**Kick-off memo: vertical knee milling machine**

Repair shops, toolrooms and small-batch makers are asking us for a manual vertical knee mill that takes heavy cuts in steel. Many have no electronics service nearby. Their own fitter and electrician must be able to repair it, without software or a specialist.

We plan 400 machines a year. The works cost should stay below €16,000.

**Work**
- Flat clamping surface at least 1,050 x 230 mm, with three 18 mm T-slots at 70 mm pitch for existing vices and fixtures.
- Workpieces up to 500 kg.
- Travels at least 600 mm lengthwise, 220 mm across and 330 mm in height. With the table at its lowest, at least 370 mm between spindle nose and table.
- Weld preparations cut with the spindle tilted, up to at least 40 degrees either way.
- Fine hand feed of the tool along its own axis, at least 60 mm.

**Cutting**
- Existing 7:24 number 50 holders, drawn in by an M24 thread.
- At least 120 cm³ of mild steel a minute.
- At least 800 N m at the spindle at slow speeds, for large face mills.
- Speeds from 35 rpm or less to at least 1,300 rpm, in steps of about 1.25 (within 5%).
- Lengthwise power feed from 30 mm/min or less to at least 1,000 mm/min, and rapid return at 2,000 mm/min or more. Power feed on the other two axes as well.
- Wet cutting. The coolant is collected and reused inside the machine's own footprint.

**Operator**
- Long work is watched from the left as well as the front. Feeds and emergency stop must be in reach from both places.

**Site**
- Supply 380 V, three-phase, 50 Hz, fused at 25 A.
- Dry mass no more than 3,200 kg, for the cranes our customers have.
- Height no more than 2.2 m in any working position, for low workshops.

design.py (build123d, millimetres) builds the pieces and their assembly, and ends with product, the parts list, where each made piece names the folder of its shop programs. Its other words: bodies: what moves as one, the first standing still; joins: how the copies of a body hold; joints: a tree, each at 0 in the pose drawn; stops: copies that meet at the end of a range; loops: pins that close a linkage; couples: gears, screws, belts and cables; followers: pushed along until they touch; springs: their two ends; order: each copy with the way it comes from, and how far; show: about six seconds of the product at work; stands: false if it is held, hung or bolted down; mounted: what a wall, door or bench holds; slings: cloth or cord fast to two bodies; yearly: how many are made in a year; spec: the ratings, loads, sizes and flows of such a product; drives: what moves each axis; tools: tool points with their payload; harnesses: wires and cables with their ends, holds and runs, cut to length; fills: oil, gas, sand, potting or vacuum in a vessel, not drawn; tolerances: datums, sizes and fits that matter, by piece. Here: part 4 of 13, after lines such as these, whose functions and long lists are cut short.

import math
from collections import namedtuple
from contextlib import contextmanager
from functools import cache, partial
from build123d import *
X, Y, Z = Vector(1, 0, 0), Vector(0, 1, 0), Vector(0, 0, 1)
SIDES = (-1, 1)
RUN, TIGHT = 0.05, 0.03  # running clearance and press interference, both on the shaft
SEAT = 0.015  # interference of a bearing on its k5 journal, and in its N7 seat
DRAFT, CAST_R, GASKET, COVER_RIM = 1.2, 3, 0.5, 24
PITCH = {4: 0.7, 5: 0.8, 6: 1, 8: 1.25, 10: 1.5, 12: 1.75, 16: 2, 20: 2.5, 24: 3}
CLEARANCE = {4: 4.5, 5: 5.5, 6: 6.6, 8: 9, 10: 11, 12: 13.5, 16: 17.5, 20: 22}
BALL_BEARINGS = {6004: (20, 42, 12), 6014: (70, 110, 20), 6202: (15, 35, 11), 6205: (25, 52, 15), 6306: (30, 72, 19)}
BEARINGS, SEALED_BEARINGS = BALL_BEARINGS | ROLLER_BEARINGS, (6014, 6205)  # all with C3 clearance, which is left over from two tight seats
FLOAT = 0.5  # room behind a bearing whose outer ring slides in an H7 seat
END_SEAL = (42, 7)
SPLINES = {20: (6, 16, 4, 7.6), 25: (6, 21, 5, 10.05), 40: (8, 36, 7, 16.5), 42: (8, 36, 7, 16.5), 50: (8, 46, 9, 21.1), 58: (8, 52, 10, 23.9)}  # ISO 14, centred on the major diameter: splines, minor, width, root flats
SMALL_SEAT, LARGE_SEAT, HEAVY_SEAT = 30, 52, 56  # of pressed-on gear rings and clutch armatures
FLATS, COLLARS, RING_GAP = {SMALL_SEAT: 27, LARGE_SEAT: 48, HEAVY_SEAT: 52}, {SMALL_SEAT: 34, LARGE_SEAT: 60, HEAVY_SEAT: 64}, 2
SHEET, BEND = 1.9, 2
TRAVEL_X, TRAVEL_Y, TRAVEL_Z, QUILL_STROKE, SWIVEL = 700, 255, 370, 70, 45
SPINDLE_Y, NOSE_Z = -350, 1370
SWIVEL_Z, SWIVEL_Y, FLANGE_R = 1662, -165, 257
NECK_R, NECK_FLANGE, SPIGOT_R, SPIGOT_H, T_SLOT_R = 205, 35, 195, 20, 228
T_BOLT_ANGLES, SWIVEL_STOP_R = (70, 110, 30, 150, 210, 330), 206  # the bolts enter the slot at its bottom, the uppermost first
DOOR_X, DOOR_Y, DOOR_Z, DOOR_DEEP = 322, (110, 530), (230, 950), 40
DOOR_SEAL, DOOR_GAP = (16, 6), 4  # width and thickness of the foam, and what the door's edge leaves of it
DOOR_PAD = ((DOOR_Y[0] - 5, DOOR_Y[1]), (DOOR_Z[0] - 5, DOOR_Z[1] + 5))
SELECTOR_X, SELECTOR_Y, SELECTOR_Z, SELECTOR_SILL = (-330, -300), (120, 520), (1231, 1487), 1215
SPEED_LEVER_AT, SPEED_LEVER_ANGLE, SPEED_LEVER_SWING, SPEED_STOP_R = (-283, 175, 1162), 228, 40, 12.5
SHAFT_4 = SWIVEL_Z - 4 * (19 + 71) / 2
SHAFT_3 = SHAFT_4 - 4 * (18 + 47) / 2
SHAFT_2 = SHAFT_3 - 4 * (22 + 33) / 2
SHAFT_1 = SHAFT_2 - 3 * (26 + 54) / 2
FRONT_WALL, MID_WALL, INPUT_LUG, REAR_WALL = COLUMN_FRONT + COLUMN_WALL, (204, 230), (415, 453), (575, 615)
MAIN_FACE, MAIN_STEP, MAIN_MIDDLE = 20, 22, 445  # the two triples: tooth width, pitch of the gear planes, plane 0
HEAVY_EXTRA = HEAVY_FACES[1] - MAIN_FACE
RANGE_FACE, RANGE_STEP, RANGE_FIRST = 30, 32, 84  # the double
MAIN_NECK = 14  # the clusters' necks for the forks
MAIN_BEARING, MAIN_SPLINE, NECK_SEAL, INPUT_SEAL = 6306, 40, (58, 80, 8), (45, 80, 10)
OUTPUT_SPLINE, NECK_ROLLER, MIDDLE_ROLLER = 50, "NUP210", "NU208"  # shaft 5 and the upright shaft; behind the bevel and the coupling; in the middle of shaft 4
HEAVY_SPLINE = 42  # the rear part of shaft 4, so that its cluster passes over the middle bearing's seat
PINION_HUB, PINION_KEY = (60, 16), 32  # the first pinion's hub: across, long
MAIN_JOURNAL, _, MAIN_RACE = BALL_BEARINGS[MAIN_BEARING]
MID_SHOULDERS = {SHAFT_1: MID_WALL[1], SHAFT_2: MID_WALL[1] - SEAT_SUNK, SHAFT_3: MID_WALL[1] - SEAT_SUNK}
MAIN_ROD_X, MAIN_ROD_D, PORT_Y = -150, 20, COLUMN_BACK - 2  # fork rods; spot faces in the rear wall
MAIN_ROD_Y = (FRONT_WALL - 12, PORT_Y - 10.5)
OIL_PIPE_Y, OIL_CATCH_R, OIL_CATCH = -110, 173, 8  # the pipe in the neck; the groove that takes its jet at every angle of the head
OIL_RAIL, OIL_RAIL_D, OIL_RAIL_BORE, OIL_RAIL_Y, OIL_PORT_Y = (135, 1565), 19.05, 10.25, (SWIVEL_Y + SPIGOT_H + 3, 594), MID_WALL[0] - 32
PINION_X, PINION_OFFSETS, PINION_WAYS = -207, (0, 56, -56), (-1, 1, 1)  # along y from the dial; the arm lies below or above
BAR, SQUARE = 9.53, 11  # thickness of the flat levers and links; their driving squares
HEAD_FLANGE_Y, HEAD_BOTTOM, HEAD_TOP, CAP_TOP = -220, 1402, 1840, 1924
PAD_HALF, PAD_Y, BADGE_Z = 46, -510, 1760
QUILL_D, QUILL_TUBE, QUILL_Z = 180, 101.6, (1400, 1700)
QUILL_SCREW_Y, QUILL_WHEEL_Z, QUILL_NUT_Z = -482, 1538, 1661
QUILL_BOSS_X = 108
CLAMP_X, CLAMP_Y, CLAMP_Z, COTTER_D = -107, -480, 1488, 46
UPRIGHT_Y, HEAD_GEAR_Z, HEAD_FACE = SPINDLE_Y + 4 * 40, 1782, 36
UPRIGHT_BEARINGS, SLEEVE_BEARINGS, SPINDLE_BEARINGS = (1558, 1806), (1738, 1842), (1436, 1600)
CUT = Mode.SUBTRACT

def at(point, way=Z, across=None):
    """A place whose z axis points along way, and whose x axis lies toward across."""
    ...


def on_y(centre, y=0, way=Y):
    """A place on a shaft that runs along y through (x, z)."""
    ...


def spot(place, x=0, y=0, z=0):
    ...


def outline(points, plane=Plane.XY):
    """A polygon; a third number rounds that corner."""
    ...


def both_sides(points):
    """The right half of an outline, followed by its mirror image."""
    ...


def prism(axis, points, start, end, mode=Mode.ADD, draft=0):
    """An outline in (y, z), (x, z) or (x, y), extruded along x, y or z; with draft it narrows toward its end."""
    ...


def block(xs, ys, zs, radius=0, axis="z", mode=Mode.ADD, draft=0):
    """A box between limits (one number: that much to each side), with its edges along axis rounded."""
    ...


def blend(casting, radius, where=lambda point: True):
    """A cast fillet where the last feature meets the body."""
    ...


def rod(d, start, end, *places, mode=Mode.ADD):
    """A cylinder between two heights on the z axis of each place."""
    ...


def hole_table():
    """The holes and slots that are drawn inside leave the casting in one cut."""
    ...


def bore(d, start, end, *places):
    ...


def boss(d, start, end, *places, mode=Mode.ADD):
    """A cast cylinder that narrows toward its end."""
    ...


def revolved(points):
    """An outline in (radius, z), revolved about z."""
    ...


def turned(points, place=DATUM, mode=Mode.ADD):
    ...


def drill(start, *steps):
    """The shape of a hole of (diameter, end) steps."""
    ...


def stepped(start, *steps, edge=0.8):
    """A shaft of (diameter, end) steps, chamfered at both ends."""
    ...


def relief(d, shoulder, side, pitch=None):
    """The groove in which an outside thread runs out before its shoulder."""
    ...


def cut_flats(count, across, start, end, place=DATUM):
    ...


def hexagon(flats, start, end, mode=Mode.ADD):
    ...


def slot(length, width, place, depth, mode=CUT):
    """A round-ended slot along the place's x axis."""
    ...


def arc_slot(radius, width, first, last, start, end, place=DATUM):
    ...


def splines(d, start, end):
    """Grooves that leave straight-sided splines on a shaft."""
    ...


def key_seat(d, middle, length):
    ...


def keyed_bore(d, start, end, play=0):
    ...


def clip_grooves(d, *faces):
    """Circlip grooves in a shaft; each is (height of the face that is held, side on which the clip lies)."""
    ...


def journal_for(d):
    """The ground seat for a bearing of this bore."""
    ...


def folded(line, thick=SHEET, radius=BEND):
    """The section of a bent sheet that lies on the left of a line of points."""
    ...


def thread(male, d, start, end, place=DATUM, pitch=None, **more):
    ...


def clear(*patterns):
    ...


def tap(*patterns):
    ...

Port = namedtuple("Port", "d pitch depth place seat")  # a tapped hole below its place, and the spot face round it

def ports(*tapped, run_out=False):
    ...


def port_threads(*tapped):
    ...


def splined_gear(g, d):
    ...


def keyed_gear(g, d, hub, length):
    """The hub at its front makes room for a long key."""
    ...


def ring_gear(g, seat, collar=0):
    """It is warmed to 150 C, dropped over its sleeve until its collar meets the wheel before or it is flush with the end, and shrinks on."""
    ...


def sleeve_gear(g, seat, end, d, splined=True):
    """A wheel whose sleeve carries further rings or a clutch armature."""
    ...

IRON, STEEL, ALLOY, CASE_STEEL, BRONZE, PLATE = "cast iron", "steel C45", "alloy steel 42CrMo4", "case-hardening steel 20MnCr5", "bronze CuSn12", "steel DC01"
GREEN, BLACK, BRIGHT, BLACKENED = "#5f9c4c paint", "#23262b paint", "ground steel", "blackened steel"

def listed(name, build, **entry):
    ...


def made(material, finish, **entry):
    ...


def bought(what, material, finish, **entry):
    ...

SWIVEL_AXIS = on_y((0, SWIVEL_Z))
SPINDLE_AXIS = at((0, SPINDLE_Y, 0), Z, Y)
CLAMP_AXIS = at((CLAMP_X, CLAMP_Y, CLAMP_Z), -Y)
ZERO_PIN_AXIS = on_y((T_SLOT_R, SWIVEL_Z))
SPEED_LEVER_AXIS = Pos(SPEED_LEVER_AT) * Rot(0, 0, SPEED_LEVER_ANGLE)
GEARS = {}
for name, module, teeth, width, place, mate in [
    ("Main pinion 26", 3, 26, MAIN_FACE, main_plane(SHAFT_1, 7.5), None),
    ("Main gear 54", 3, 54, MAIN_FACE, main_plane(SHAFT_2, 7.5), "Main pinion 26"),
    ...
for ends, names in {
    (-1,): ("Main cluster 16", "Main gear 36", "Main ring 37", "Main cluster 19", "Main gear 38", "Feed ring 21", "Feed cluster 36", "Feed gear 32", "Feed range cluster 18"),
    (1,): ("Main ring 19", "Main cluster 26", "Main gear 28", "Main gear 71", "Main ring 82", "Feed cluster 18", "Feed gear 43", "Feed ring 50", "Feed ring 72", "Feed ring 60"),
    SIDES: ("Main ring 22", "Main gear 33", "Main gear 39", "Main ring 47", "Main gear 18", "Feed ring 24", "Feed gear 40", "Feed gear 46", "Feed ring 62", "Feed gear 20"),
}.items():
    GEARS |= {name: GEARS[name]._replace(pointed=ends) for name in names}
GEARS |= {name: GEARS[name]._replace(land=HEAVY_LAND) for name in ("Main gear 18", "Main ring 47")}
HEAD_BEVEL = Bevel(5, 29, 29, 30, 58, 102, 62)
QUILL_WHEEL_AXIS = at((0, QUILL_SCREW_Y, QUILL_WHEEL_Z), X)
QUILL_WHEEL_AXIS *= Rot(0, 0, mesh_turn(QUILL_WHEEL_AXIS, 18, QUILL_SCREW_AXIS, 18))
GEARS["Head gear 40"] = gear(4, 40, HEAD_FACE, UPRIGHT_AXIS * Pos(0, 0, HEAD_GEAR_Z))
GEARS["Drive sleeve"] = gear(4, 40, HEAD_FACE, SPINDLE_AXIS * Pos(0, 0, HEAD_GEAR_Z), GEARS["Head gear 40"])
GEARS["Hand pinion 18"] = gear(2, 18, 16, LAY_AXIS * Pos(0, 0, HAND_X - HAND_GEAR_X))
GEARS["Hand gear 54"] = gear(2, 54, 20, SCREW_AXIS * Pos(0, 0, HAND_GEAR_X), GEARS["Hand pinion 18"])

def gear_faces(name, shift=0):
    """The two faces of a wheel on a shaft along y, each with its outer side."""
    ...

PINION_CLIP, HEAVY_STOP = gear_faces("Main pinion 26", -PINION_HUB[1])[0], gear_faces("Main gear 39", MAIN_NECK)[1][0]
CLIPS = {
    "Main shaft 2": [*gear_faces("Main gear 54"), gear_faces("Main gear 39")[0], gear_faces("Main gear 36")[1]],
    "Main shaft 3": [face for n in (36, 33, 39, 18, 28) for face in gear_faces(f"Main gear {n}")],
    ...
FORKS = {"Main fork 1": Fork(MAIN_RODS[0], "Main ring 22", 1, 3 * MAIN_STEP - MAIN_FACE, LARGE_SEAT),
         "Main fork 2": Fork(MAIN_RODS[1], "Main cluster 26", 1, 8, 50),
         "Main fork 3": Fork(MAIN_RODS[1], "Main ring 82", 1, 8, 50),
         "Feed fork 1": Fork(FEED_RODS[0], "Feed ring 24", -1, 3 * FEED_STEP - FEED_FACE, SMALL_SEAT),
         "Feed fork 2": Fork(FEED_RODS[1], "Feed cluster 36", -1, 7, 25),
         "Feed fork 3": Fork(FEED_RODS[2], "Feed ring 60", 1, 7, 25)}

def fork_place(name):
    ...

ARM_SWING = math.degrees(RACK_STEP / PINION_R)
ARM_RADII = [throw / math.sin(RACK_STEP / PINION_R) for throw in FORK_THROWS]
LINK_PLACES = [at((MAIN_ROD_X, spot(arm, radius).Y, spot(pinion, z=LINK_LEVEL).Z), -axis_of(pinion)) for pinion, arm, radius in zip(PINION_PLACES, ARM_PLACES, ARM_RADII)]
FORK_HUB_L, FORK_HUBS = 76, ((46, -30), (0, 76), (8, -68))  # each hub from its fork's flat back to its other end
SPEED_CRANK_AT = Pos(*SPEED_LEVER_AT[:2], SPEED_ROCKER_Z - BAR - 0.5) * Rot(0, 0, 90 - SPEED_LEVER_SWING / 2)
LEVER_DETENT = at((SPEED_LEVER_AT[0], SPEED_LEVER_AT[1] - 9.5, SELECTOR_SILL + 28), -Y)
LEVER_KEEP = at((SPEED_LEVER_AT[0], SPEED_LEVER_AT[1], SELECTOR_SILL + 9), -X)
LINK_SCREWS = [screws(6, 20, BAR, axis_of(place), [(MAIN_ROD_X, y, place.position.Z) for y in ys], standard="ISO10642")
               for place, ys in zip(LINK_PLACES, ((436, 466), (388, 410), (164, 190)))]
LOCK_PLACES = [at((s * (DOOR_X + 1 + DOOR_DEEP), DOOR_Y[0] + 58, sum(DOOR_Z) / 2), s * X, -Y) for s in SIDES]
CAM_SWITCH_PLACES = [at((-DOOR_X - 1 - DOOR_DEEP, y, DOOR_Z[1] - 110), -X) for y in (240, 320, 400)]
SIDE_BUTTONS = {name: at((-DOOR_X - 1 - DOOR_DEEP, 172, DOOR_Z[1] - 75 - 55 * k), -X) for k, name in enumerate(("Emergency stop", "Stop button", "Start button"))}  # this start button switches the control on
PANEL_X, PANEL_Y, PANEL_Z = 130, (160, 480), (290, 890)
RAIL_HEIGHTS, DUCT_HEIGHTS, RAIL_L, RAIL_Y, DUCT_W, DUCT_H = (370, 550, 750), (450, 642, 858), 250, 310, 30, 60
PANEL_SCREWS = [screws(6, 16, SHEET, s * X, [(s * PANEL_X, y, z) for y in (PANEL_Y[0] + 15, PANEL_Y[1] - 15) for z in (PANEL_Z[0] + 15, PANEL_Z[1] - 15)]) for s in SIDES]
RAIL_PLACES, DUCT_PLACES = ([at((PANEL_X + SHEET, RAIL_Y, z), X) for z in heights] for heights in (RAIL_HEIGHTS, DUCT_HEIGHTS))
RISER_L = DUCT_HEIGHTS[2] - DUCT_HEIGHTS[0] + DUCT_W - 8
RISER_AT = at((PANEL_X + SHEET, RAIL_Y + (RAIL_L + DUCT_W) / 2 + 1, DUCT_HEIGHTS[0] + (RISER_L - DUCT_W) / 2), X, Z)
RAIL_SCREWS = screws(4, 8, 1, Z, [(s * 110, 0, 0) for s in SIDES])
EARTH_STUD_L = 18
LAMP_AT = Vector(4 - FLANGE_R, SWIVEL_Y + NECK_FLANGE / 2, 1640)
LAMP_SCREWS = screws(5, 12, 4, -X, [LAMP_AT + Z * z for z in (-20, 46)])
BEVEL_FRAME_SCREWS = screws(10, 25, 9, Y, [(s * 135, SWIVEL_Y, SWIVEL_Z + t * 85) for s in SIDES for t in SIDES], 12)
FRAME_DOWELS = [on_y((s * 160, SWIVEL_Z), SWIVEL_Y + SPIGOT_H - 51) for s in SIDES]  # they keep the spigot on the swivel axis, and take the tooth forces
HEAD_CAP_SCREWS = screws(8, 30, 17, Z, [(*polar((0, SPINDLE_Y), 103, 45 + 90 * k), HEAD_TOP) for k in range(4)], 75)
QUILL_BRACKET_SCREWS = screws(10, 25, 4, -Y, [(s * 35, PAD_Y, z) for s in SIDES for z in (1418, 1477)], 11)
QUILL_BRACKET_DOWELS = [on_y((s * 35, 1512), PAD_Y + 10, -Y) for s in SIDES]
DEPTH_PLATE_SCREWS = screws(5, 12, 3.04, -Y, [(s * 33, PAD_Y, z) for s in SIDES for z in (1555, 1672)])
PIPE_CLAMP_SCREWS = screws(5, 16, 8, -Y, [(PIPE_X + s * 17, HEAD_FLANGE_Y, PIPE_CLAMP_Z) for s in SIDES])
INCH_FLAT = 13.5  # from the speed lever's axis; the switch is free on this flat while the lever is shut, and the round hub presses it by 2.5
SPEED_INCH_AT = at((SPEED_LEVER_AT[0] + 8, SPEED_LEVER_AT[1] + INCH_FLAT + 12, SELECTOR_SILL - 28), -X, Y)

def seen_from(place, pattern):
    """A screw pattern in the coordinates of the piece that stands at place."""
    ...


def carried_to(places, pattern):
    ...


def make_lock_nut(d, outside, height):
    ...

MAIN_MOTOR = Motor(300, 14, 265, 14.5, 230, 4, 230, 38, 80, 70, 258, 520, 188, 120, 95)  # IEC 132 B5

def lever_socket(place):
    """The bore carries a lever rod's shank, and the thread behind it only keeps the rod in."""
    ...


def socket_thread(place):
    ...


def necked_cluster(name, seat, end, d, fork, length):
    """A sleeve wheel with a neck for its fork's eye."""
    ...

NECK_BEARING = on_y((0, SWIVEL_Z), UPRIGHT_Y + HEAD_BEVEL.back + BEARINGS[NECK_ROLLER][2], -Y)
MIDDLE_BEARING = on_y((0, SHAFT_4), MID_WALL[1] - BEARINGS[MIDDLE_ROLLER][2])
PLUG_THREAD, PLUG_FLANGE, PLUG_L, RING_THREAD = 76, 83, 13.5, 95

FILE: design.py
@bought("pivot screw, shoulder 10 x 10, thread M8", "alloy steel 42CrMo4", BLACKENED, threads=[thread(True, 8, -13, 0)])
def make_pivot_screw():
    with BuildPart() as screw:
        stepped(-13, (8, 0), (10 - RUN, 10), (16, 17), edge=0.5)
        hexagon(5, 12, 17, CUT)
    return screw.part


def fork_link(n):
    """A bar along the fork's rod, with an open slot for the arm's pin at the origin."""
    pattern = seen_from(LINK_PLACES[n], LINK_SCREWS[n])
    far = max((place.position.Y for place in pattern.places), key=abs)
    reach = PINION_X + ARM_RADII[n] - MAIN_ROD_X
    mouth = min(-12, math.floor(reach - ARM_RADII[n] * (1 - math.cos(math.radians(ARM_SWING))) - 8))
    with BuildPart() as link:
        block(12, (0, far + math.copysign(11, far)), (0, BAR), 3)
        block((mouth, math.ceil(reach) + 18), 12, (0, BAR), 3)
        slot(60, 10 + RUN, Pos(math.ceil(reach) - 24, 0, 0), BAR)
        clear(pattern)
    return link.part


@made(STEEL, BLACKENED)
def make_fork_link_1():
    return fork_link(0)


@made(STEEL, BLACKENED)
def make_fork_link_2():
    return fork_link(1)


@made(STEEL, BLACKENED)
def make_fork_link_3():
    return fork_link(2)


SPEED_SOCKET = at((13, 0, 0), X)
SPEED_SQUARE_AT = SPEED_LEVER_AXIS.inverse() * SPEED_CRANK_AT
SPEED_STOP_FLAT = Rot(0, 0, 90 - SPEED_LEVER_ANGLE - SPEED_LEVER_SWING / 2)  # meets the stop pin at both ends of the swing


@made(STEEL, BLACKENED, threads=[socket_thread(SPEED_SOCKET)])
def make_speed_lever_shaft():
    sill, keep, detent = (z - SPEED_LEVER_AT[2] for z in (SELECTOR_SILL, LEVER_KEEP.position.Z, LEVER_DETENT.position.Z))
    with BuildPart() as shaft:
        stepped(-32, (32, sill - 0.1), (16 - RUN, keep - 3.1), (12, keep + 3.1), (16 - RUN, SPEED_SQUARE_AT.position.Z + 9), edge=1.5)
        lever_socket(SPEED_SOCKET)
        add(Solid.make_box(10, 40, 6).moved(SPEED_STOP_FLAT * Pos(SPEED_STOP_R * math.cos(math.radians(SPEED_LEVER_SWING / 2)) - 2, -20, sill - 5)), mode=CUT)
        cut_flats(4, SQUARE - RUN, 0, 10, SPEED_SQUARE_AT)
        cut_flats(1, 2 * INCH_FLAT, -7, 7, Pos(0, 0, SPEED_INCH_AT.position.Z - SPEED_LEVER_AT[2]) * Rot(0, 0, 90 - SPEED_LEVER_ANGLE))
        for angle in (0, SPEED_LEVER_SWING):  # for the detent's ball, shut and open
            bore(3.6, 5, 9, Rot(0, 0, -90 - SPEED_LEVER_ANGLE - angle) * at((0, 0, detent), X))
    return shaft.part


# ---------------------------------------------------------------- oil in the column
OIL_PUMP_AT, OIL_PUMP_PORTS = on_y((0, SHAFT_1), MID_WALL[0], -Y), [at((0, s * 30, MID_WALL[0] - OIL_PORT_Y), s * Y) for s in SIDES]  # suction, delivery
G_QUARTER = (13.16, 1.337)
Rail = namedtuple("Rail", "ys ports plugs jets")


def rail(centre, ys, fittings, targets):
    """A tube along y with ports for fittings, the inlet first, two plugged ends, and jets toward shafts at (x, z)."""
    return Rail(ys, [Port(10, 1, 6, at(Vector(way).normalized() * OIL_RAIL_D / 2 + Z * y, way, Z), 0) for y, way in fittings],
                [Port(12, 1.75, 13, at((0, 0, y), s * Z), 0) for s, y in zip(SIDES, ys)],
                [at((0, 0, y), (x - centre[0], centre[1] - z, 0), Z) for (x, z), places in targets for y in places])


def oil_rail(r):
    with BuildPart() as tube:
        rod(OIL_RAIL_D, *r.ys)
        bore(OIL_RAIL_BORE, *r.ys)
        ports(*r.ports, *r.plugs)
        bore(9, -OIL_RAIL_D / 2, 0, *[port.place for port in r.ports])
        bore(1, 0, OIL_RAIL_D, *r.jets)
    return tube.part


COLUMN_OIL = rail(OIL_RAIL, OIL_RAIL_Y, ((OIL_PORT_Y, Y), (OIL_PIPE_Y, -Y)),
                  (((0, SHAFT_4), [RANGE_FIRST + 2 * RANGE_STEP, *[MAIN_MIDDLE - k * MAIN_STEP for k in (9, 6, 3, 0, -5)]]),
                   ((0, SWIVEL_Z), [UPRIGHT_Y + 64, RANGE_FIRST, MID_WALL[0] - 14]), ((49, HEAD_GEAR_Z), [UPRIGHT_Y + 67])))


@made("mild steel S235", "steel", threads=port_threads(*COLUMN_OIL.ports, *COLUMN_OIL.plugs))
def make_oil_rail():
    """Its jets play on the upper shafts, from which the oil falls through the wheels and bearings below.
    It runs on through the neck, where two jets oil the teeth of the head's bevels and spur gears, and their spray the roller bearings beside and below them."""
    return oil_rail(COLUMN_OIL)


@bought("suction strainer G1/4, 32 x 55, mesh 0.25", "stainless steel 304", "steel", grams=60, threads=[thread(True, G_QUARTER[0], -9, 0, pitch=G_QUARTER[1])])
def make_suction_strainer():
    with BuildPart() as strainer:
        stepped(-9, (G_QUARTER[0], 0), (18, 16), (32, 71), edge=0.5)
        hexagon(19, 2, 9)
        add(drill(-9, (8, 18), (29, 69)), mode=CUT)
        block(20, 9, (58, 68), mode=CUT)  # mesh windows at its foot
    return strainer.part


TUBE_FITTING_L, TUBE_SOCKET = 20, 10


@bought("straight compression fitting M10 x 1 for tube 8", "brass", "brass", threads=[thread(True, 10, -5, 0, pitch=1)])
def make_tube_fitting():
    with BuildPart() as fitting:
        stepped(-5, (10, 0), (14, TUBE_FITTING_L), edge=0.5)
        hexagon(17, 0, 7)
        add(drill(-5, (6, TUBE_FITTING_L - TUBE_SOCKET), (8, TUBE_FITTING_L)), mode=CUT)
    return fitting.part


@bought("orifice screw M4 x 4 with hexagon socket, orifice 0.6", "brass", "brass", threads=[thread(True, 4, -4, 0)])
def make_metering_screw():
    with BuildPart() as screw:
        stepped(-4, (4, 0), edge=0.3)
        hexagon(2, -2, 0, CUT)
        bore(0.6, -4, 0)
    return screw.part


OIL_PIPE_D, OIL_PIPE_WALL, OIL_PIPE_RISE, OIL_PIPE_BENDS = 7.938, 2.4, 10, (125, 16)  # 5/16 inch tube
PIPE_FITTING_AT = on_y(OIL_RAIL) * COLUMN_OIL.ports[1].place
OIL_NOZZLE = Port(4, PITCH[4], 6, on_y((0, SWIVEL_Z + OIL_CATCH_R), OIL_RAIL_Y[0], -Y), 0)
OIL_PIPE = [spot(PIPE_FITTING_AT, z=TUBE_FITTING_L - TUBE_SOCKET), Vector(OIL_RAIL[0], OIL_PIPE_Y, SWIVEL_Z + OIL_CATCH_R - OIL_RAIL[0] * math.tan(math.radians(OIL_PIPE_RISE))),
            Vector(0, OIL_PIPE_Y, SWIVEL_Z + OIL_CATCH_R), OIL_NOZZLE.place.position]


@made("mild steel S235", "steel", threads=port_threads(OIL_NOZZLE))
def make_head_oil_pipe():
    """It rises from the rail round the head's gears, and its nozzle plays through the bevel frame against the head's wall, from which the oil drips into the upright shaft's upper bearing."""
    middle = OIL_PIPE[2] + (OIL_PIPE[1] - OIL_PIPE[2]).normalized() * 1.5 * OIL_PIPE_BENDS[1]
    with BuildPart() as pipe:
        with BuildLine() as path:
            FilletPolyline(*OIL_PIPE[:2], middle, radius=OIL_PIPE_BENDS[0])
            FilletPolyline(middle, *OIL_PIPE[2:], radius=OIL_PIPE_BENDS[1])
        with BuildSketch(Plane(OIL_PIPE[0])):
            Circle(OIL_PIPE_D / 2)
            Circle(OIL_PIPE_D / 2 - OIL_PIPE_WALL, mode=CUT)
        sweep(path=path.wire())
        ports(OIL_NOZZLE)
    return pipe.part


@bought("oil sight glass M27 x 1.5", "aluminium", "aluminium", threads=[thread(True, 27, -10, 0, pitch=1.5)])
def make_sight_glass():
    with BuildPart() as glass:
        rod(27, -10, 0)
        hexagon(32, 0, 8)
        bore(20, 6, 8)
    return glass.part


# ---------------------------------------------------------------- doors and electrical bays
def door_pan():
    """The right door: a pan with four folded edges. Its corners are welded shut and dressed; the beads are left out"""
    edge, face, corner = DOOR_X + DOOR_GAP, DOOR_X + 1 + DOOR_DEEP, SHEET + BEND
    prism("z", folded([(edge, DOOR_Y[0]), (face, DOOR_Y[0]), (face, DOOR_Y[1]), (edge, DOOR_Y[1])]), DOOR_Z[0] + corner, DOOR_Z[1] - corner)
    prism("y", folded([(edge, DOOR_Z[0]), (face, DOOR_Z[0]), (face, DOOR_Z[1]), (edge, DOOR_Z[1])]), DOOR_Y[0] + corner, DOOR_Y[1] - corner)
    bore(22.3, -5, 1, LOCK_PLACES[1])


@made(PLATE, GREEN)
def make_right_door():
    with BuildPart() as door:
        door_pan()
    return door.part


@made(PLATE, GREEN)
def make_left_door():
    with BuildPart() as door:
        door_pan()
        mirror(about=Plane.YZ, mode=Mode.REPLACE)
        bore(22.3, -5, 1, *CAM_SWITCH_PLACES, *SIDE_BUTTONS.values())
    return door.part


@made("foam", "black rubber")
def make_door_gasket():
    """Closed-cell nitrile foam, stuck on the column's pad."""
    wide, thick = DOOR_SEAL
    with BuildPart() as gasket:
        block(*DOOR_PAD, (0, thick), 4)
        block(*[(a + wide, b - wide) for a, b in DOOR_PAD], (0, thick), 4, mode=CUT)
    return gasket.part


DOOR_SWING = 120
HINGE_NAME = f"steel hinge 60 x 56 with a stop at {DOOR_SWING} degrees, one leaf to screw, one to weld"


@bought(HINGE_NAME, "mild steel", GREEN)
def make_hinge_fixed_leaf():
    with BuildPart() as leaf:
        block((-28, 0), (-7, -4), 30)
        rod(13, -30, 30)
        block((-9, 8), 8, 12.1, mode=CUT)
        rod(6, -30, 30)
        bore(CLEARANCE[5], -8, 0, *[on_y((-18, s * 18)) for s in SIDES])
    return leaf.part


@bought(HINGE_NAME, "mild steel", GREEN)
def make_hinge_door_leaf():
    with BuildPart() as leaf:
        block((9, 28), (-7, -4), 30)
        block((0, 9), (-7, -4), 12)
        rod(13, -12, 12)
        add(block((-13, -4), (-4, -1), 12, mode=Mode.PRIVATE).moved(Rot(0, 0, -DOOR_SWING)))  # the stop, which meets the fixed leaf
        bore(6.1, -12, 12)
    return leaf.part


LOCK_NAME, TONGUE_Z = "quarter-turn cabinet lock, square key, with tongue", (-DOOR_DEEP - 15, -DOOR_DEEP - 11)


@bought(LOCK_NAME, "zinc", "chrome", threads=[thread(True, 22, -14, 0, pitch=1.5)])
def make_lock_body():
    with BuildPart() as body:
        stepped(-18, (22, 0), (28, 5))
        bore(12.1, -18, 5)
        bore(17, 1, 5)
        block((-2, 12), (-2, 12), (-18, -15), mode=CUT)  # quarter-turn stop
    return body.part


@bought(LOCK_NAME, "zinc", "chrome")
def make_lock_barrel():
    with BuildPart() as barrel:
        stepped(TONGUE_Z[1], (12, 1.05), (16, 3), edge=0.3)
        block(4, 4, (TONGUE_Z[0], 8))
        block((0, 10), 2, (-18, -15.05))
    return barrel.part


@bought(LOCK_NAME, "mild steel", "zinc steel")
def make_lock_tongue():
    with BuildPart() as tongue:
        block((-9, 40), 8, TONGUE_Z, 4)
        block(4, 4, TONGUE_Z, mode=CUT)
    return tongue.part


listed("Panel nut", partial(make_lock_nut, 22, 29, 6), bought="panel nut M22 x 1.5", material="zinc", finish="zinc steel", threads=[thread(False, 22, 0, 6, pitch=1.5)])


@bought("rotary cam switch, 3 poles, 32 A, 400 V, padlockable, with terminal shrouds, one-hole mounting", "pa6", "black plastic", grams=210, threads=[thread(True, 22, -12, 0, pitch=1.5)])
def make_cam_switch_knob():
    with BuildPart() as knob:
        block(32, 32, (0, 6), 5)
        stepped(-12, (22, 1), (40, 14))
        block(6, 24, (14, 30), 4)
    return knob.part


@bought("rotary cam switch, 3 poles, 32 A, 400 V, padlockable, with terminal shrouds, one-hole mounting", "pa6", "grey plastic", grams=150, threads=[thread(False, 22, -12, -SHEET, pitch=1.5)])
def make_cam_switch_body():
    with BuildPart() as body:
        block(26, 26, (-68, -SHEET), 8)
        bore(22, -14, 0)
    return body.part


@made("galvanised steel DX51D", "zinc steel")
def make_electrical_panel():
    with BuildPart() as panel:
        block((PANEL_X, PANEL_X + SHEET), PANEL_Y, PANEL_Z, 6, "x")
        clear(PANEL_SCREWS[1])
        tap(carried_to([*RAIL_PLACES, *DUCT_PLACES, RISER_AT], RAIL_SCREWS))
    return panel.part

@bought("DIN rail 35 x 7.5, 250 long", "mild steel", "zinc steel")
def make_din_rail():
    with BuildPart() as rail:
        prism("x", both_sides([(13.5, 0), (13.5, 6.5), (17.5, 6.5), (17.5, 7.5), (12.5, 7.5), (12.5, 1)]), -RAIL_L / 2, RAIL_L / 2)
        clear(RAIL_SCREWS)
    return rail.part


def make_duct(length):
    """Floor, lid and the fingers at its ends; the other fingers are left out"""
    with BuildPart() as duct:
        block(length / 2, DUCT_W / 2, (0, DUCT_H))
        block(length, DUCT_W / 2 - 1.5, (RAIL_SCREWS.grip, DUCT_H - 1.5), mode=CUT)
        block(length / 2 - 3, DUCT_W, (8, DUCT_H - 8), mode=CUT)
        bore(9, 10, DUCT_H, *RAIL_SCREWS.places)
        clear(RAIL_SCREWS)
    return duct.part


for name, length in (("Wiring duct", RAIL_L), ("Riser duct", RISER_L)):
    listed(name, partial(make_duct, length), bought=f"slotted wiring duct {DUCT_W} x {DUCT_H} with lid, {length} long", material="PVC", finish="grey plastic")


@bought("cable tie mount 20 x 20, bonded with oil-proof adhesive", "pa6", "white plastic")
def make_tie_mount(length=20, width=20):
    with BuildPart() as mount:
        block(length / 2, width / 2, (0, 2), 3)
        block(6, 4, (2, 6))
        block(3, 4, (2, 4.5), mode=CUT)
    return mount.part


@bought("cable tie mount 60 x 24 for cast walls, bonded with epoxy", "pa6", "white plastic")
def make_long_tie_mount():
    return make_tie_mount(60, 24)


@bought("welded earth stud 12 x 18 with inside thread M6", "mild steel", "copper", threads=[thread(False, 6, 2 - EARTH_STUD_L, 0)])
def make_earth_stud():
    with BuildPart() as stud:
        rod(12, -EARTH_STUD_L, 0)
        bore(6, 2 - EARTH_STUD_L, 0)
    return stud.part


def make_rail_device(wide, high, deep):
    """A device that snaps over the lips of a DIN rail."""
    with BuildPart() as device:
        prism("x", both_sides([(high / 2, 3), (high / 2, 0.7 * deep), (22.5, 0.7 * deep), (22.5, deep)]), -wide / 2, wide / 2)
        prism("x", both_sides([(17.6, 3), (17, 6.5), (17.5, 6.5), (17.5, 7.5)]), -wide, wide, CUT)
    return device.part


# name: (what is bought, width, height, depth, grams).
DEVICES = {
    "Main breaker": ("motor protection breaker 3-pole 13 to 18 A", 45, 90, 85, 350),
    "Feed breaker": ("motor protection breaker 3-pole 2.5 to 4 A", 45, 90, 85, 300),
    "Pump breaker": ("motor protection breaker 3-pole 0.25 to 0.4 A", 45, 90, 85, 260),
    "Control breaker": ("circuit breaker 2-pole C4", 36, 85, 75, 230),
    "Spindle contactor": ("motor contactor 11 kW 380 V 25 A, 24 V DC coil, 1 NC", 45, 85, 101, 530),
    "Feed contactor": ("motor contactor 4 kW 380 V 9 A, 24 V DC coil, 1 NC", 45, 77, 95, 480),
    "Clutch relay": ("relay 24 V DC, 2 force-guided changeover contacts 8 A, with socket and suppressor diodes", 16, 78, 68, 70),
    "Safety relay": ("two-channel emergency stop safety relay 24 V DC, 6 A, with monitored manual reset", 22.5, 99, 114, 190),
    "Control supply": ("rail power supply 400 V to 24 V 10 A 240 W", 63, 125, 120, 1060),
    "Inch timer": ("timing relay 24 V DC, one pulse of 0.3 s as its control input opens, 1 changeover contact 8 A", 22.5, 85, 100, 110),
    "Inch resistor": ("three-phase starting resistor 3 x 6.8 ohm, 400 V, 6 kJ a pulse, with thermal fuses, in a rail housing", 70, 100, 120, 900),
    "Terminal row": ("row of 20 rail terminals to 6 mm2, with bridges, earth terminals and 6.3 A fuse terminals", 124, 56, 48, 260),
}
for name, (what, *sizes, grams) in DEVICES.items():
    listed(name, partial(make_rail_device, *sizes), bought=what, material="pa6", finish="light grey plastic", grams=grams)

# The circuit. First the cores of each cable that ends on the terminal rows.
CORES = {"Mains": "L1 L2 L3 PE", "Motor": "U1 V1 W1 PE", "Pump": "U3 V3 W3 PE", "Lamp": "+24V 0V", "Power link": "L11 L21 L31 PE", "Control link": "STOP 0V RUN CW CCW START",
         "Stop link": "CH0 CH1 CH2", "Brake": "B1 B2", "Inch": "+24V INCH", "Trunk": "U2 V2 W2 PE 0V CH0 CH1 CH2 STOP START RUN FAST FEED RAPID FORWARD REVERSE", "Left earth": "PE", "Right earth": "PE", "Door earth": "PE"}
TERMINAL_ROWS = ((("Left earth", "Lamp", "Pump", "Mains", "Brake"), ("Power link", "Control link", "Stop link", "Inch")),
                 (("Trunk", "Stop link"), ("Control link", "Power link", "Motor", "Door earth", "Right earth")))
TERMINAL_PITCH = 6.2
# Then the middle and the top rail of the left and of the right bay: each device with the nets on its upper and on its lower side.
RAILS = (([("Feed contactor", "U30 V30 W30 COOL", "U3 V3 W3 0V"),  # coolant pump
           ("Control supply", "L12 L22 PE", "+24V 0V"),
           ("Feed contactor", "L12 L22 LOOSE", "B1 B2 0V"),  # lifts the main motor's brake, which otherwise stops and holds the spindle
           ("Inch timer", "INCH RUN LIVE", "+24V 0V DRIVE")],  # DRIVE is RUN, or LIVE for one pulse as the speed lever is shut
          [("Pump breaker", "L11 L21 L31", "U30 V30 W30"),
           ("Control breaker", "L11 L21", "L12 L22"),
           ("Safety relay", "+24V CH1 CH3", "0V SAFE RESET"),  # gives SAFE from RESET on, until a channel of either emergency stop opens
           ("Clutch relay", "GO START SAFE", "0V PULL LIVE"),  # drops with either stop button: passes START on as PULL, and SAFE as LIVE
           ("Clutch relay", "INCH PULL", "0V CALL"),  # passes PULL on as CALL unless the speed lever is open
           ("Clutch relay", "CALL STOP SAFE", "0V START RUN")]),  # holds itself from STOP through those two, and gives RUN from SAFE
         # Lever interlock: each direction's relay breaks the other direction's way to its contactor, and their second break contacts lie side by side from RUN to AGREE.
         # Levers that conflict thus drop both contactors and both gearbox clutches: the feed stops, and no slide can run against its lever.
         ([("Clutch relay", "FORWARD REVERSE RUN", "0V BACK AGREE"),
           ("Clutch relay", "REVERSE FORWARD RUN", "0V AHEAD AGREE"),
           ("Feed contactor", "U20 V20 W20 K3 BACK", "U2 V2 W2 0V K4"),  # each coil lies behind the other's break contact
           ("Feed contactor", "U20 V20 W20 K4 AHEAD", "W2 V2 U2 0V K3"),
           ("Spindle contactor", "U10 V10 W10 K1 CCW", "U11 V11 W11 0V K2"),
           ("Spindle contactor", "U10 V10 W10 K2 CW", "W11 V11 U11 0V K1")],
          [("Feed breaker", "L11 L21 L31", "U20 V20 W20"),
           ("Main breaker", "L11 L21 L31", "U10 V10 W10"),
           ("Spindle contactor", "U11 V11 W11 RUN", "U1 V1 W1 0V"),  # bridges the resistor while the machine runs
           ("Inch resistor", "U11 V11 W11", "U1 V1 W1"),  # leaves the motor 7 N m for inching
           ("Clutch relay", "FAST AGREE", "FEED RAPID 0V")]))  # FAST turns AGREE from the feed clutch to the rapid clutch
# The spindle switch has four places: CW and CCW, each with LOOSE; off, for changing tools against the brake; and LOOSE alone, for turning the spindle by hand.
DOOR_SWITCHES = ("RUN COOL", "DRIVE CW CCW LOOSE", "L1 L2 L3 L11 L21 L31")  # coolant, spindle, isolator
DOOR_BUTTONS = ("+24V CH0 CH2 CH3", "STOP GO", "+24V RESET")  # emergency stop and stop, in series with those on the saddle; control on, which resets the safety relay


@bought("gooseneck machine lamp 24 V 40 W with switch", "mild steel", "#30363f paint", grams=900)
def make_work_lamp():
    shade = Vector(-432, 0, 1262) - LAMP_AT
    with BuildPart() as lamp:
        with BuildLine() as neck:
            Spline((-10, 0, 0), (-86, 40, -22), (-145, 95, -100), (-172, 130, -213), shade, tangents=[-X, -Z])
        with BuildSketch(Plane.YZ.offset(-10)):
            Circle(9)
        sweep(path=neck.line)
        block((-4, 0), 14, (-28, 54), 5, "x")
        block((-16, -4), 14, (-13, 38), 5, "x")
        rod(20, 0, 38, at((0, 0, 26), -X))  # switch
        turned([(0, 4), (14, 4), (31, -2, 6), (34, -98), (32, -98), (29, -30), (0, -30)], Pos(shade))
        clear(seen_from(Pos(LAMP_AT), LAMP_SCREWS))
    return lamp.part


# ---------------------------------------------------------------- spindle gearbox
COUPLING_NAME, COUPLING_Y = "elastic claw coupling, diameter 95, 126 long, keyed bores 38, 450 N m", REAR_WALL[1] - MAIN_MOTOR.long - 13


def claws(inside, outside, start, end, count, angle, first=0, mode=Mode.ADD):
    """Ring sectors, evenly spaced about z."""
    section = outline([(inside / 2, start), (outside / 2, start), (outside / 2, end), (inside / 2, end)], Plane.XZ)
    revolve([section.face().moved(Rot(0, 0, first + 360 * k / count - angle / 2)) for k in range(count)], Axis.Z, angle, mode=mode)


@bought(COUPLING_NAME, "cast iron", BLACKENED)
def make_coupling_hub():
    with BuildPart() as hub:
        stepped(13, (95, 35), (75, 63))
        claws(50, 93, -11, 13, 4, 25, 22.5)
        keyed_bore(38, 13, 63)
    return hub.part


@bought(COUPLING_NAME, "rubber PU", "orange plastic")
def make_coupling_spider():
    with BuildPart() as spider:
        rod(50, -10, 10)
        claws(48, 93, -10, 10, 8, 20)
        bore(42, -10, 10)
    return spider.part


PUMP_TAPS = [Port(*size, 12, place, 22) for size, place in zip((G_QUARTER, (10, 1)), OIL_PUMP_PORTS)]


@bought("gerotor oil pump 2 L/min, 3 bar, reversible, driven by a flatted shaft", "cast iron", BLACKENED, threads=port_threads(*PUMP_TAPS))
def make_oil_pump():
    with BuildPart() as pump:
        stepped(0, (110, 10), (64, 48))
        bore(14.1, 0, 20)
        bore(CLEARANCE[6], 0, 10, *[Pos(s * 46, 0, 0) for s in SIDES])
        ports(*PUMP_TAPS)
        bore(8, -60, 0, OIL_PUMP_PORTS[0])
    return pump.part


def spanner_holes(d, face):
    bore(3, face - 6, face, *[Pos(s * (d / 2 - 4), 0, 0) for s in SIDES])


@made(STEEL, BLACKENED, threads=[thread(True, PLUG_THREAD, 3.5, PLUG_L - 3, pitch=1.5)])
def make_bearing_plug():
    """It seats on its flange, clear of the floating bearing, and is sealed with thread compound."""
    outside = BEARINGS[MAIN_BEARING][1]
    with BuildPart() as plug:
        stepped(FLOAT, (outside - 1, 3.5), (PLUG_THREAD, PLUG_L), (PLUG_FLANGE, PLUG_L + 3))
        relief(PLUG_THREAD, PLUG_L, -1, 1.5)
        bore(outside - 10, 0, 3)
        spanner_holes(PLUG_THREAD, PLUG_L + 3)
    return plug.part


@made(STEEL, BLACKENED, threads=[thread(True, RING_THREAD, 6.5, 18, pitch=1.5)])
def make_bearing_ring():
    """It clamps a locating bearing's outer ring against the column's shoulder, and is locked and sealed with thread compound."""
    outside = BEARINGS[NECK_ROLLER][1]
    with BuildPart() as ring:
        stepped(0, (outside - 1, 6.5), (RING_THREAD, 18))
        bore(outside - 10, 0, 18)
        spanner_holes(RING_THREAD, 18)
    return ring.part


@made(STEEL, BRIGHT)
def make_main_shaft_1():
    front, back = PINION_CLIP, gear_faces("Main pinion 26")[1]
    with BuildPart() as shaft:
        stepped(MID_WALL[0] - 16, (14, MID_WALL[1] - MAIN_RACE - 1), (journal_for(MAIN_JOURNAL), MID_WALL[1]), (40, back[0]), (58, INPUT_LUG[0]),
                (journal_for(50), INPUT_LUG[0] + BEARINGS[NECK_ROLLER][2]), (INPUT_SEAL[0], COUPLING_Y - 63), (38 + TIGHT, COUPLING_Y - 13))
        block((5, 8), 8, (MID_WALL[0] - 16, MID_WALL[0]), mode=CUT)  # drives the oil pump
        key_seat(40, (front[0] + back[0]) / 2, PINION_KEY)
        key_seat(38, COUPLING_Y - 38, 40)
        clip_grooves(40, front)
    return shaft.part


def splined_shaft(name, d, code, front, back):
    """Splined between the shoulders of its two bearings."""
    journal, _, width = BALL_BEARINGS[code]
    with BuildPart() as shaft:
        stepped(front - width, (journal_for(journal), front), (d - RUN, back), (journal_for(journal), back + width))
        splines(d, front, back)
        clip_grooves(d, *CLIPS[name])
    return shaft.part


@made(STEEL, BRIGHT)
def make_main_shaft_2():
    return splined_shaft("Main shaft 2", MAIN_SPLINE, MAIN_BEARING, MID_SHOULDERS[SHAFT_2], REAR_WALL[0])


@made(STEEL, BRIGHT)
def make_main_shaft_3():
    return splined_shaft("Main shaft 3", MAIN_SPLINE, MAIN_BEARING, MID_SHOULDERS[SHAFT_3], REAR_WALL[0])


@made(ALLOY, BRIGHT)
def make_main_shaft_4():
    """The middle bearing sits on the crests of the front splines. The rear ones leave room for what the shrunk rings close their cluster's bore, and a collar stops it."""
    middle, journal, (step, _) = MIDDLE_BEARING.position.Y, journal_for(MAIN_JOURNAL), CLIPS["Main shaft 4"][0]
    with BuildPart() as shaft:
        stepped(FRONT_WALL - MAIN_RACE, (journal, FRONT_WALL), (MAIN_SPLINE - RUN, middle), (journal_for(MAIN_SPLINE), step), (HEAVY_SPLINE - RUN - TIGHT, HEAVY_STOP),
                (HEAVY_SPLINE + 4, HEAVY_STOP + 6), (MAIN_SPLINE - RUN, REAR_WALL[0]), (journal, REAR_WALL[0] + MAIN_RACE))
        splines(HEAVY_SPLINE, FRONT_WALL, REAR_WALL[0])
        clip_grooves(MAIN_SPLINE, *CLIPS["Main shaft 4"])
    return shaft.part


SPLINE_NECK, NECK_FILLET = 2 * SPLINES[OUTPUT_SPLINE][3] - 0.2, 2  # lets the cutter run out


def round_neck(shoulder, end):
    turned([(SPLINE_NECK / 2, shoulder, NECK_FILLET), (SPLINE_NECK, shoulder), (SPLINE_NECK, end), (SPLINE_NECK / 2, end)], mode=CUT)


@made(ALLOY, BRIGHT)
def make_main_shaft_5():
    nose, seat = UPRIGHT_Y + HEAD_BEVEL.front, UPRIGHT_Y + HEAD_BEVEL.back
    with BuildPart() as shaft:
        stepped(nose - 6, (OUTPUT_SPLINE - RUN, seat), (journal_for(OUTPUT_SPLINE), NECK_BEARING.position.Y), (NECK_SEAL[0], 40), (OUTPUT_SPLINE - RUN, MID_WALL[0] - 3), (40, MID_WALL[0]),
                (journal_for(MAIN_JOURNAL), MID_WALL[0] + MAIN_RACE))
        round_neck(seat, seat - 9)
        round_neck(40, 50)
        splines(OUTPUT_SPLINE, nose - 6, seat - 9)
        splines(OUTPUT_SPLINE, 50, MID_WALL[0] - 3)
        clip_grooves(OUTPUT_SPLINE, (nose, -1), *CLIPS["Main shaft 5"])
    return shaft.part


@made(ALLOY, "steel")
def make_main_pinion_26():
    return keyed_gear(GEARS["Main pinion 26"], 40, *PINION_HUB)


@made(ALLOY, "steel")
def make_main_gear_54():
    return splined_gear(GEARS["Main gear 54"], MAIN_SPLINE)


@made(ALLOY, "steel")
def make_main_gear_36():
    return splined_gear(GEARS["Main gear 36"], MAIN_SPLINE)


@made(ALLOY, "steel")
def make_main_gear_33():
    return splined_gear(GEARS["Main gear 33"], MAIN_SPLINE)


@made(ALLOY, "steel")
def make_main_gear_39():
    return splined_gear(GEARS["Main gear 39"], MAIN_SPLINE)


@made(CASE_STEEL, "steel")
def make_main_gear_18():
    return splined_gear(GEARS["Main gear 18"], MAIN_SPLINE)


@made(ALLOY, "steel")
def make_main_gear_28():
    return splined_gear(GEARS["Main gear 28"], MAIN_SPLINE)


@made(ALLOY, "steel")
def make_main_gear_71():
    return splined_gear(GEARS["Main gear 71"], OUTPUT_SPLINE)


@made(ALLOY, "steel")
def make_main_gear_38():
    return splined_gear(GEARS["Main gear 38"], OUTPUT_SPLINE)


@made(ALLOY, "steel")
def make_main_cluster_16():
    return sleeve_gear(GEARS["Main cluster 16"], LARGE_SEAT, 4 * MAIN_STEP + MAIN_FACE / 2, MAIN_SPLINE)


@made(ALLOY, "steel")
def make_main_cluster_26():
    return necked_cluster("Main cluster 26", HEAVY_SEAT, -2 * MAIN_STEP - MAIN_FACE / 2 - HEAVY_EXTRA, HEAVY_SPLINE, "Main fork 2", MAIN_NECK)


@made(ALLOY, "steel")
def make_main_cluster_19():
    return necked_cluster("Main cluster 19", HEAVY_SEAT, RANGE_STEP + RANGE_FACE / 2, MAIN_SPLINE, "Main fork 3", MAIN_NECK)


@made(ALLOY, "steel")
def make_main_ring_22():
    return ring_gear(GEARS["Main ring 22"], LARGE_SEAT, -RING_GAP)


@made(ALLOY, "steel")
def make_main_ring_19():
    return ring_gear(GEARS["Main ring 19"], LARGE_SEAT)


@made(CASE_STEEL, "steel")
def make_main_ring_47():
    return ring_gear(GEARS["Main ring 47"], HEAVY_SEAT, RING_GAP)


@made(ALLOY, "steel")
def make_main_ring_37():
    return ring_gear(GEARS["Main ring 37"], HEAVY_SEAT, RING_GAP)


@made(ALLOY, "steel")
def make_main_ring_82():
    return ring_gear(GEARS["Main ring 82"], HEAVY_SEAT, -RING_GAP)


def main_fork_casting(n, stock=0):
    """The rod's axis is z, and the eye lies toward +x. Web, eye, hub and the link's pad rise from a flat back."""
    f, (back, end), eye = FORKS[f"Main fork {n + 1}"], FORK_HUBS[n], Pos(-MAIN_ROD_X, 0, 0)
    way, pad = math.copysign(1, end - back), (fork_place(f"Main fork {n + 1}").inverse() * LINK_PLACES[n]).position.Y
    sole, height = back + way * (RUN - stock), lambda h: back + way * (h - RUN + stock)
    with BuildPart(mode=Mode.PRIVATE) as fork:
        prism("z", [(0, -16), (-MAIN_ROD_X, -f.eye / 2), (-MAIN_ROD_X, f.eye / 2), (0, 16)], sole, height(8 - stock), draft=DRAFT)
        boss(f.eye + 18, sole, height(f.width), eye)
        boss(38, sole, height(FORK_HUB_L))
        block(13, (0, pad + math.copysign(2 * stock or 2, pad)), (sole, height(FORK_HUB_L)), draft=DRAFT)
        if not stock:
            block(20, (pad, 2 * pad), 100, mode=CUT)
    return fork.part


def main_fork(n):
    name = f"Main fork {n + 1}"
    with BuildPart() as fork:
        add(main_fork_casting(n))
        bore(FORKS[name].eye + 4 * RUN, -100, 100, Pos(-MAIN_ROD_X, 0, 0))
        bore(MAIN_ROD_D, -100, 100)
        tap(seen_from(fork_place(name), LINK_SCREWS[n]))
    return fork.part


@made(IRON, "cast iron")
def make_main_fork_1():
    return main_fork(0)


@made(IRON, "cast iron")
def make_main_fork_2():
    return main_fork(1)


@made(IRON, "cast iron")
def make_main_fork_3():
    return main_fork(2)


@made(STEEL, BRIGHT)
def make_main_fork_rod():
    """It lies between the floor of its hole and a screw plug."""
    with BuildPart() as bar:
        stepped(MAIN_ROD_Y[0], (MAIN_ROD_D - RUN, MAIN_ROD_Y[1]))
    return bar.part


# ---------------------------------------------------------------- head
def head_bridge():
    """The web that blends the barrel into the swivel flange."""
    with BuildPart(mode=Mode.PRIVATE) as bridge:
        prism("z", both_sides([(108, SPINDLE_Y), (132, HEAD_FLANGE_Y - 1, 45), (185, HEAD_FLANGE_Y + 1), (185, HEAD_FLANGE_Y + 10)]), HEAD_BOTTOM, HEAD_TOP - 8)
        block(75, (HEAD_FLANGE_Y - 11, HEAD_FLANGE_Y + 10), (1780, 1860), 25, "y")
        block(58, (-262, HEAD_FLANGE_Y), (1780, HEAD_TOP))  # roof over the upper bearing's lug
        rod(2 * FLANGE_R - 32, SPINDLE_Y, SWIVEL_Y, SWIVEL_AXIS, mode=Mode.INTERSECT)
    return bridge.part


def head_pattern():
    with BuildPart(mode=Mode.PRIVATE) as head:
        turned([(0, HEAD_BOTTOM), (114, HEAD_BOTTOM), (127, 1540, 300), (129, 1678, 6), (138, 1686, 4), (138, 1694, 4), (148, 1704, 8), (148, 1814, 16),
                (123, 1834, 4), (123, HEAD_TOP), (0, HEAD_TOP)], SPINDLE_AXIS)
        add(block(PAD_HALF, (PAD_Y, -420), (HEAD_BOTTOM, BADGE_Z), 4, mode=Mode.PRIVATE) + drill(PAD_Y, (120, -440)).moved(on_y((0, BADGE_Z))))
        blend(head, CAST_R, lambda point: point.Z > HEAD_BOTTOM + 1)
        turned([(0, HEAD_FLANGE_Y), (FLANGE_R, HEAD_FLANGE_Y, 12), (FLANGE_R, SWIVEL_Y), (0, SWIVEL_Y)], SWIVEL_AXIS)
        add(head_bridge())
        prism("y", [(-40, 1440), (-132, 1440, 30), (-143, 1524, 25), (-40, 1524)], CLAMP_Y, HEAD_FLANGE_Y + 5)  # clamp lug
        turned([(0, 30), (27, 30), (27, QUILL_BOSS_X, 2), (0, QUILL_BOSS_X)], QUILL_WHEEL_AXIS)
        block((30, QUILL_BOSS_X - 6), (QUILL_SCREW_Y, -390), (QUILL_WHEEL_Z - 24, QUILL_WHEEL_Z + 24), 8, "y")
    return head.part


GEAR_ROOM_FLOOR = [(-240, 1700), (-267, 1723, 10), (-290, 1723), (-290, 1700)]  # it roofs the quill's bore, and sheds the oil toward the neck


def head_cores(prints=0):
    """The hollow of the flange, the gear chamber and the room for the bevel frame."""
    with BuildPart(mode=Mode.PRIVATE) as cores:
        prism("z", both_sides([(102, -290), (108, -208, 15), (200, -208), (200, -190)]), HEAD_BOTTOM, 1790)
        rod(400, SPINDLE_Y, SWIVEL_Y, SWIVEL_AXIS, mode=Mode.INTERSECT)
        bore(QUILL_D + 44, HEAD_BOTTOM, HEAD_TOP, SPINDLE_AXIS)
        rod(COTTER_D - 10, -216, prints, CLAMP_AXIS)
        turned([(0, 1759), (72, 1759, 4), (74, 1738, 8), (122, 1738, 8), (122, 1808, 8), (0, 1808)], SPINDLE_AXIS)
        add(drill(HEAD_BOTTOM - prints, (QUILL_D - 10, HEAD_BORE[0][1] - 4), (88, 1790), (HEAD_BORE[-1][0] - 10, HEAD_TOP + prints)).moved(SPINDLE_AXIS))
        floor = prism("x", GEAR_ROOM_FLOOR, -100, 100, Mode.PRIVATE)
        add(block(90, (-278, SWIVEL_Y + prints), (1705, 1806), 6, "y", Mode.PRIVATE) - floor)
        block(80, (-240, SWIVEL_Y + prints), (1545, 1720), 12, "y")
        block(46, (UPRIGHT_Y - 43, SWIVEL_Y + prints), (1790, 1833), 4, "y")
        block(24, (PAD_Y - prints, -458), (HEAD_BOTTOM - 10, QUILL_NUT_Z + 28), 6, "y")
    return cores.solids()


OILER_AT = at((76, QUILL_SCREW_Y - 27, QUILL_WHEEL_Z), -Y)
HEAD_BORE = [(QUILL_D, QUILL_Z[1] + 6), (98, SLEEVE_BEARINGS[0]), (110 - SEAT, 1780), (176, HEAD_TOP)]  # quill, shoulder, sleeve bearing, cap
SWIVEL_SLOT = [(T_SLOT_R + u, SWIVEL_Y - v) for u, v in both_sides([(9, 0), (9, 12), (15, 12), (15, 24)])]  # circular T-slot 18
BOLT_ENTRY = [(u, SWIVEL_Z - T_SLOT_R + v, 4) for u, v in both_sides([(17, -17), (17, 17)])]  # where the T-bolts enter
STOP_SLOT = (8.2, 9)  # width and depth, for the pin that ends the swivel
NUT_SLOT = (QUILL_STROKE + 30, 30, at((0, PAD_Y, QUILL_NUT_Z - QUILL_STROKE / 2), Y, Z), 90)
CAP_LID = 26
HEAD_EYE = Port(12, 1.75, CAP_LID - 2, Pos(41, 0, CAP_TOP - 2), 32)  # in the cap, over the head's centre of mass, for an eye bolt DIN 580
HEAD_DRAIN, COTTER_BORE = Port(12, 1.75, 16, at((0, HEAD_FLANGE_Y + 18, SWIVEL_Z - FLANGE_R), -Z), 0), 190  # under the oil pocket of the upright shaft
# With the quill up, a plug and a window lead to the spindle's lock nut: a rod holds it while the spindle is turned, and the upper bearing is greased.
NUT_WINDOW_Z, NUT_WINDOW_D = SPINDLE_BEARINGS[1] + 36, 22.5
NUT_PORT = Port(24, 1.5, 14, at((124, SPINDLE_Y, NUT_WINDOW_Z), X), 32)
QUILL_GREASE_AT = at((0, 3 - QUILL_D / 2, SPINDLE_BEARINGS[0] + 5), -Y)  # a push gun greases the lower bearing here, in reach with the quill down
SPLINE_OILER_AT = Pos(-31, 0, CAP_TOP)  # over the spindle's splines


@made(IRON, GREEN, threads=port_threads(HEAD_DRAIN, NUT_PORT))
def make_head_housing():
    with BuildPart() as head:
        add(head_pattern())
        add(head_cores(), mode=CUT)
        add(drill(HEAD_BOTTOM, *HEAD_BORE).moved(SPINDLE_AXIS), mode=CUT)
        turned(SWIVEL_SLOT, SWIVEL_AXIS, CUT)
        prism("y", BOLT_ENTRY, SWIVEL_SLOT[3][1], SWIVEL_Y, CUT)
        bore(12, HEAD_FLANGE_Y, SWIVEL_Y, ZERO_PIN_AXIS)
        arc_slot(SWIVEL_STOP_R, STOP_SLOT[0], 90 - SWIVEL, 90 + SWIVEL, SWIVEL_Y - STOP_SLOT[1], SWIVEL_Y, SWIVEL_AXIS)
        with hole_table():
            # Quill feed and clamp
            slot(*NUT_SLOT)
            bore(42, 0, QUILL_BOSS_X, QUILL_WHEEL_AXIS)
            add(drill(-COTTER_BORE, (END_SEAL[0], END_SEAL[1] - COTTER_BORE), (COTTER_D, 0)).moved(CLAMP_AXIS), mode=CUT)
            bore(8, -7, 1, OILER_AT)
            bore(6, 0, 10, *QUILL_BRACKET_DOWELS)
            bore(16, 0, 51, *FRAME_DOWELS)
            ports(HEAD_DRAIN, NUT_PORT)
            bore(10.2, -62, 0, HEAD_DRAIN.place)
            bore(NUT_WINDOW_D, -40, 0, NUT_PORT.place)
            tap(BEVEL_FRAME_SCREWS, HEAD_CAP_SCREWS, QUILL_BRACKET_SCREWS, DEPTH_PLATE_SCREWS, PIPE_CLAMP_SCREWS)
    return head.part


@bought("press-in ball oiler 8", "brass", "brass")
def make_ball_oiler():
    with BuildPart() as oiler:
        stepped(-5, (8, 0), (10, 1.5), edge=0.4)
        bore(3, 1, 2)
    return oiler.part


CAP_SPIGOT_R, CAP_SHOULDER, CAP_CORE = (HEAD_BORE[-1][0] - RUN) / 2, SLEEVE_BEARINGS[1] + 20, 98


def head_cap_casting():
    inside = [(22, CAP_TOP), (22, CAP_TOP - CAP_LID), (80, CAP_TOP - CAP_LID, 8), (80, CAP_SHOULDER + 10, 8), (CAP_CORE / 2, CAP_SHOULDER + 10, 3), (CAP_CORE / 2, HEAD_TOP - 10)]
    return revolved([(116.6, HEAD_TOP - 10), (113, 1888, 14), (95, 1893, 3), (94, CAP_TOP, 7), *inside])
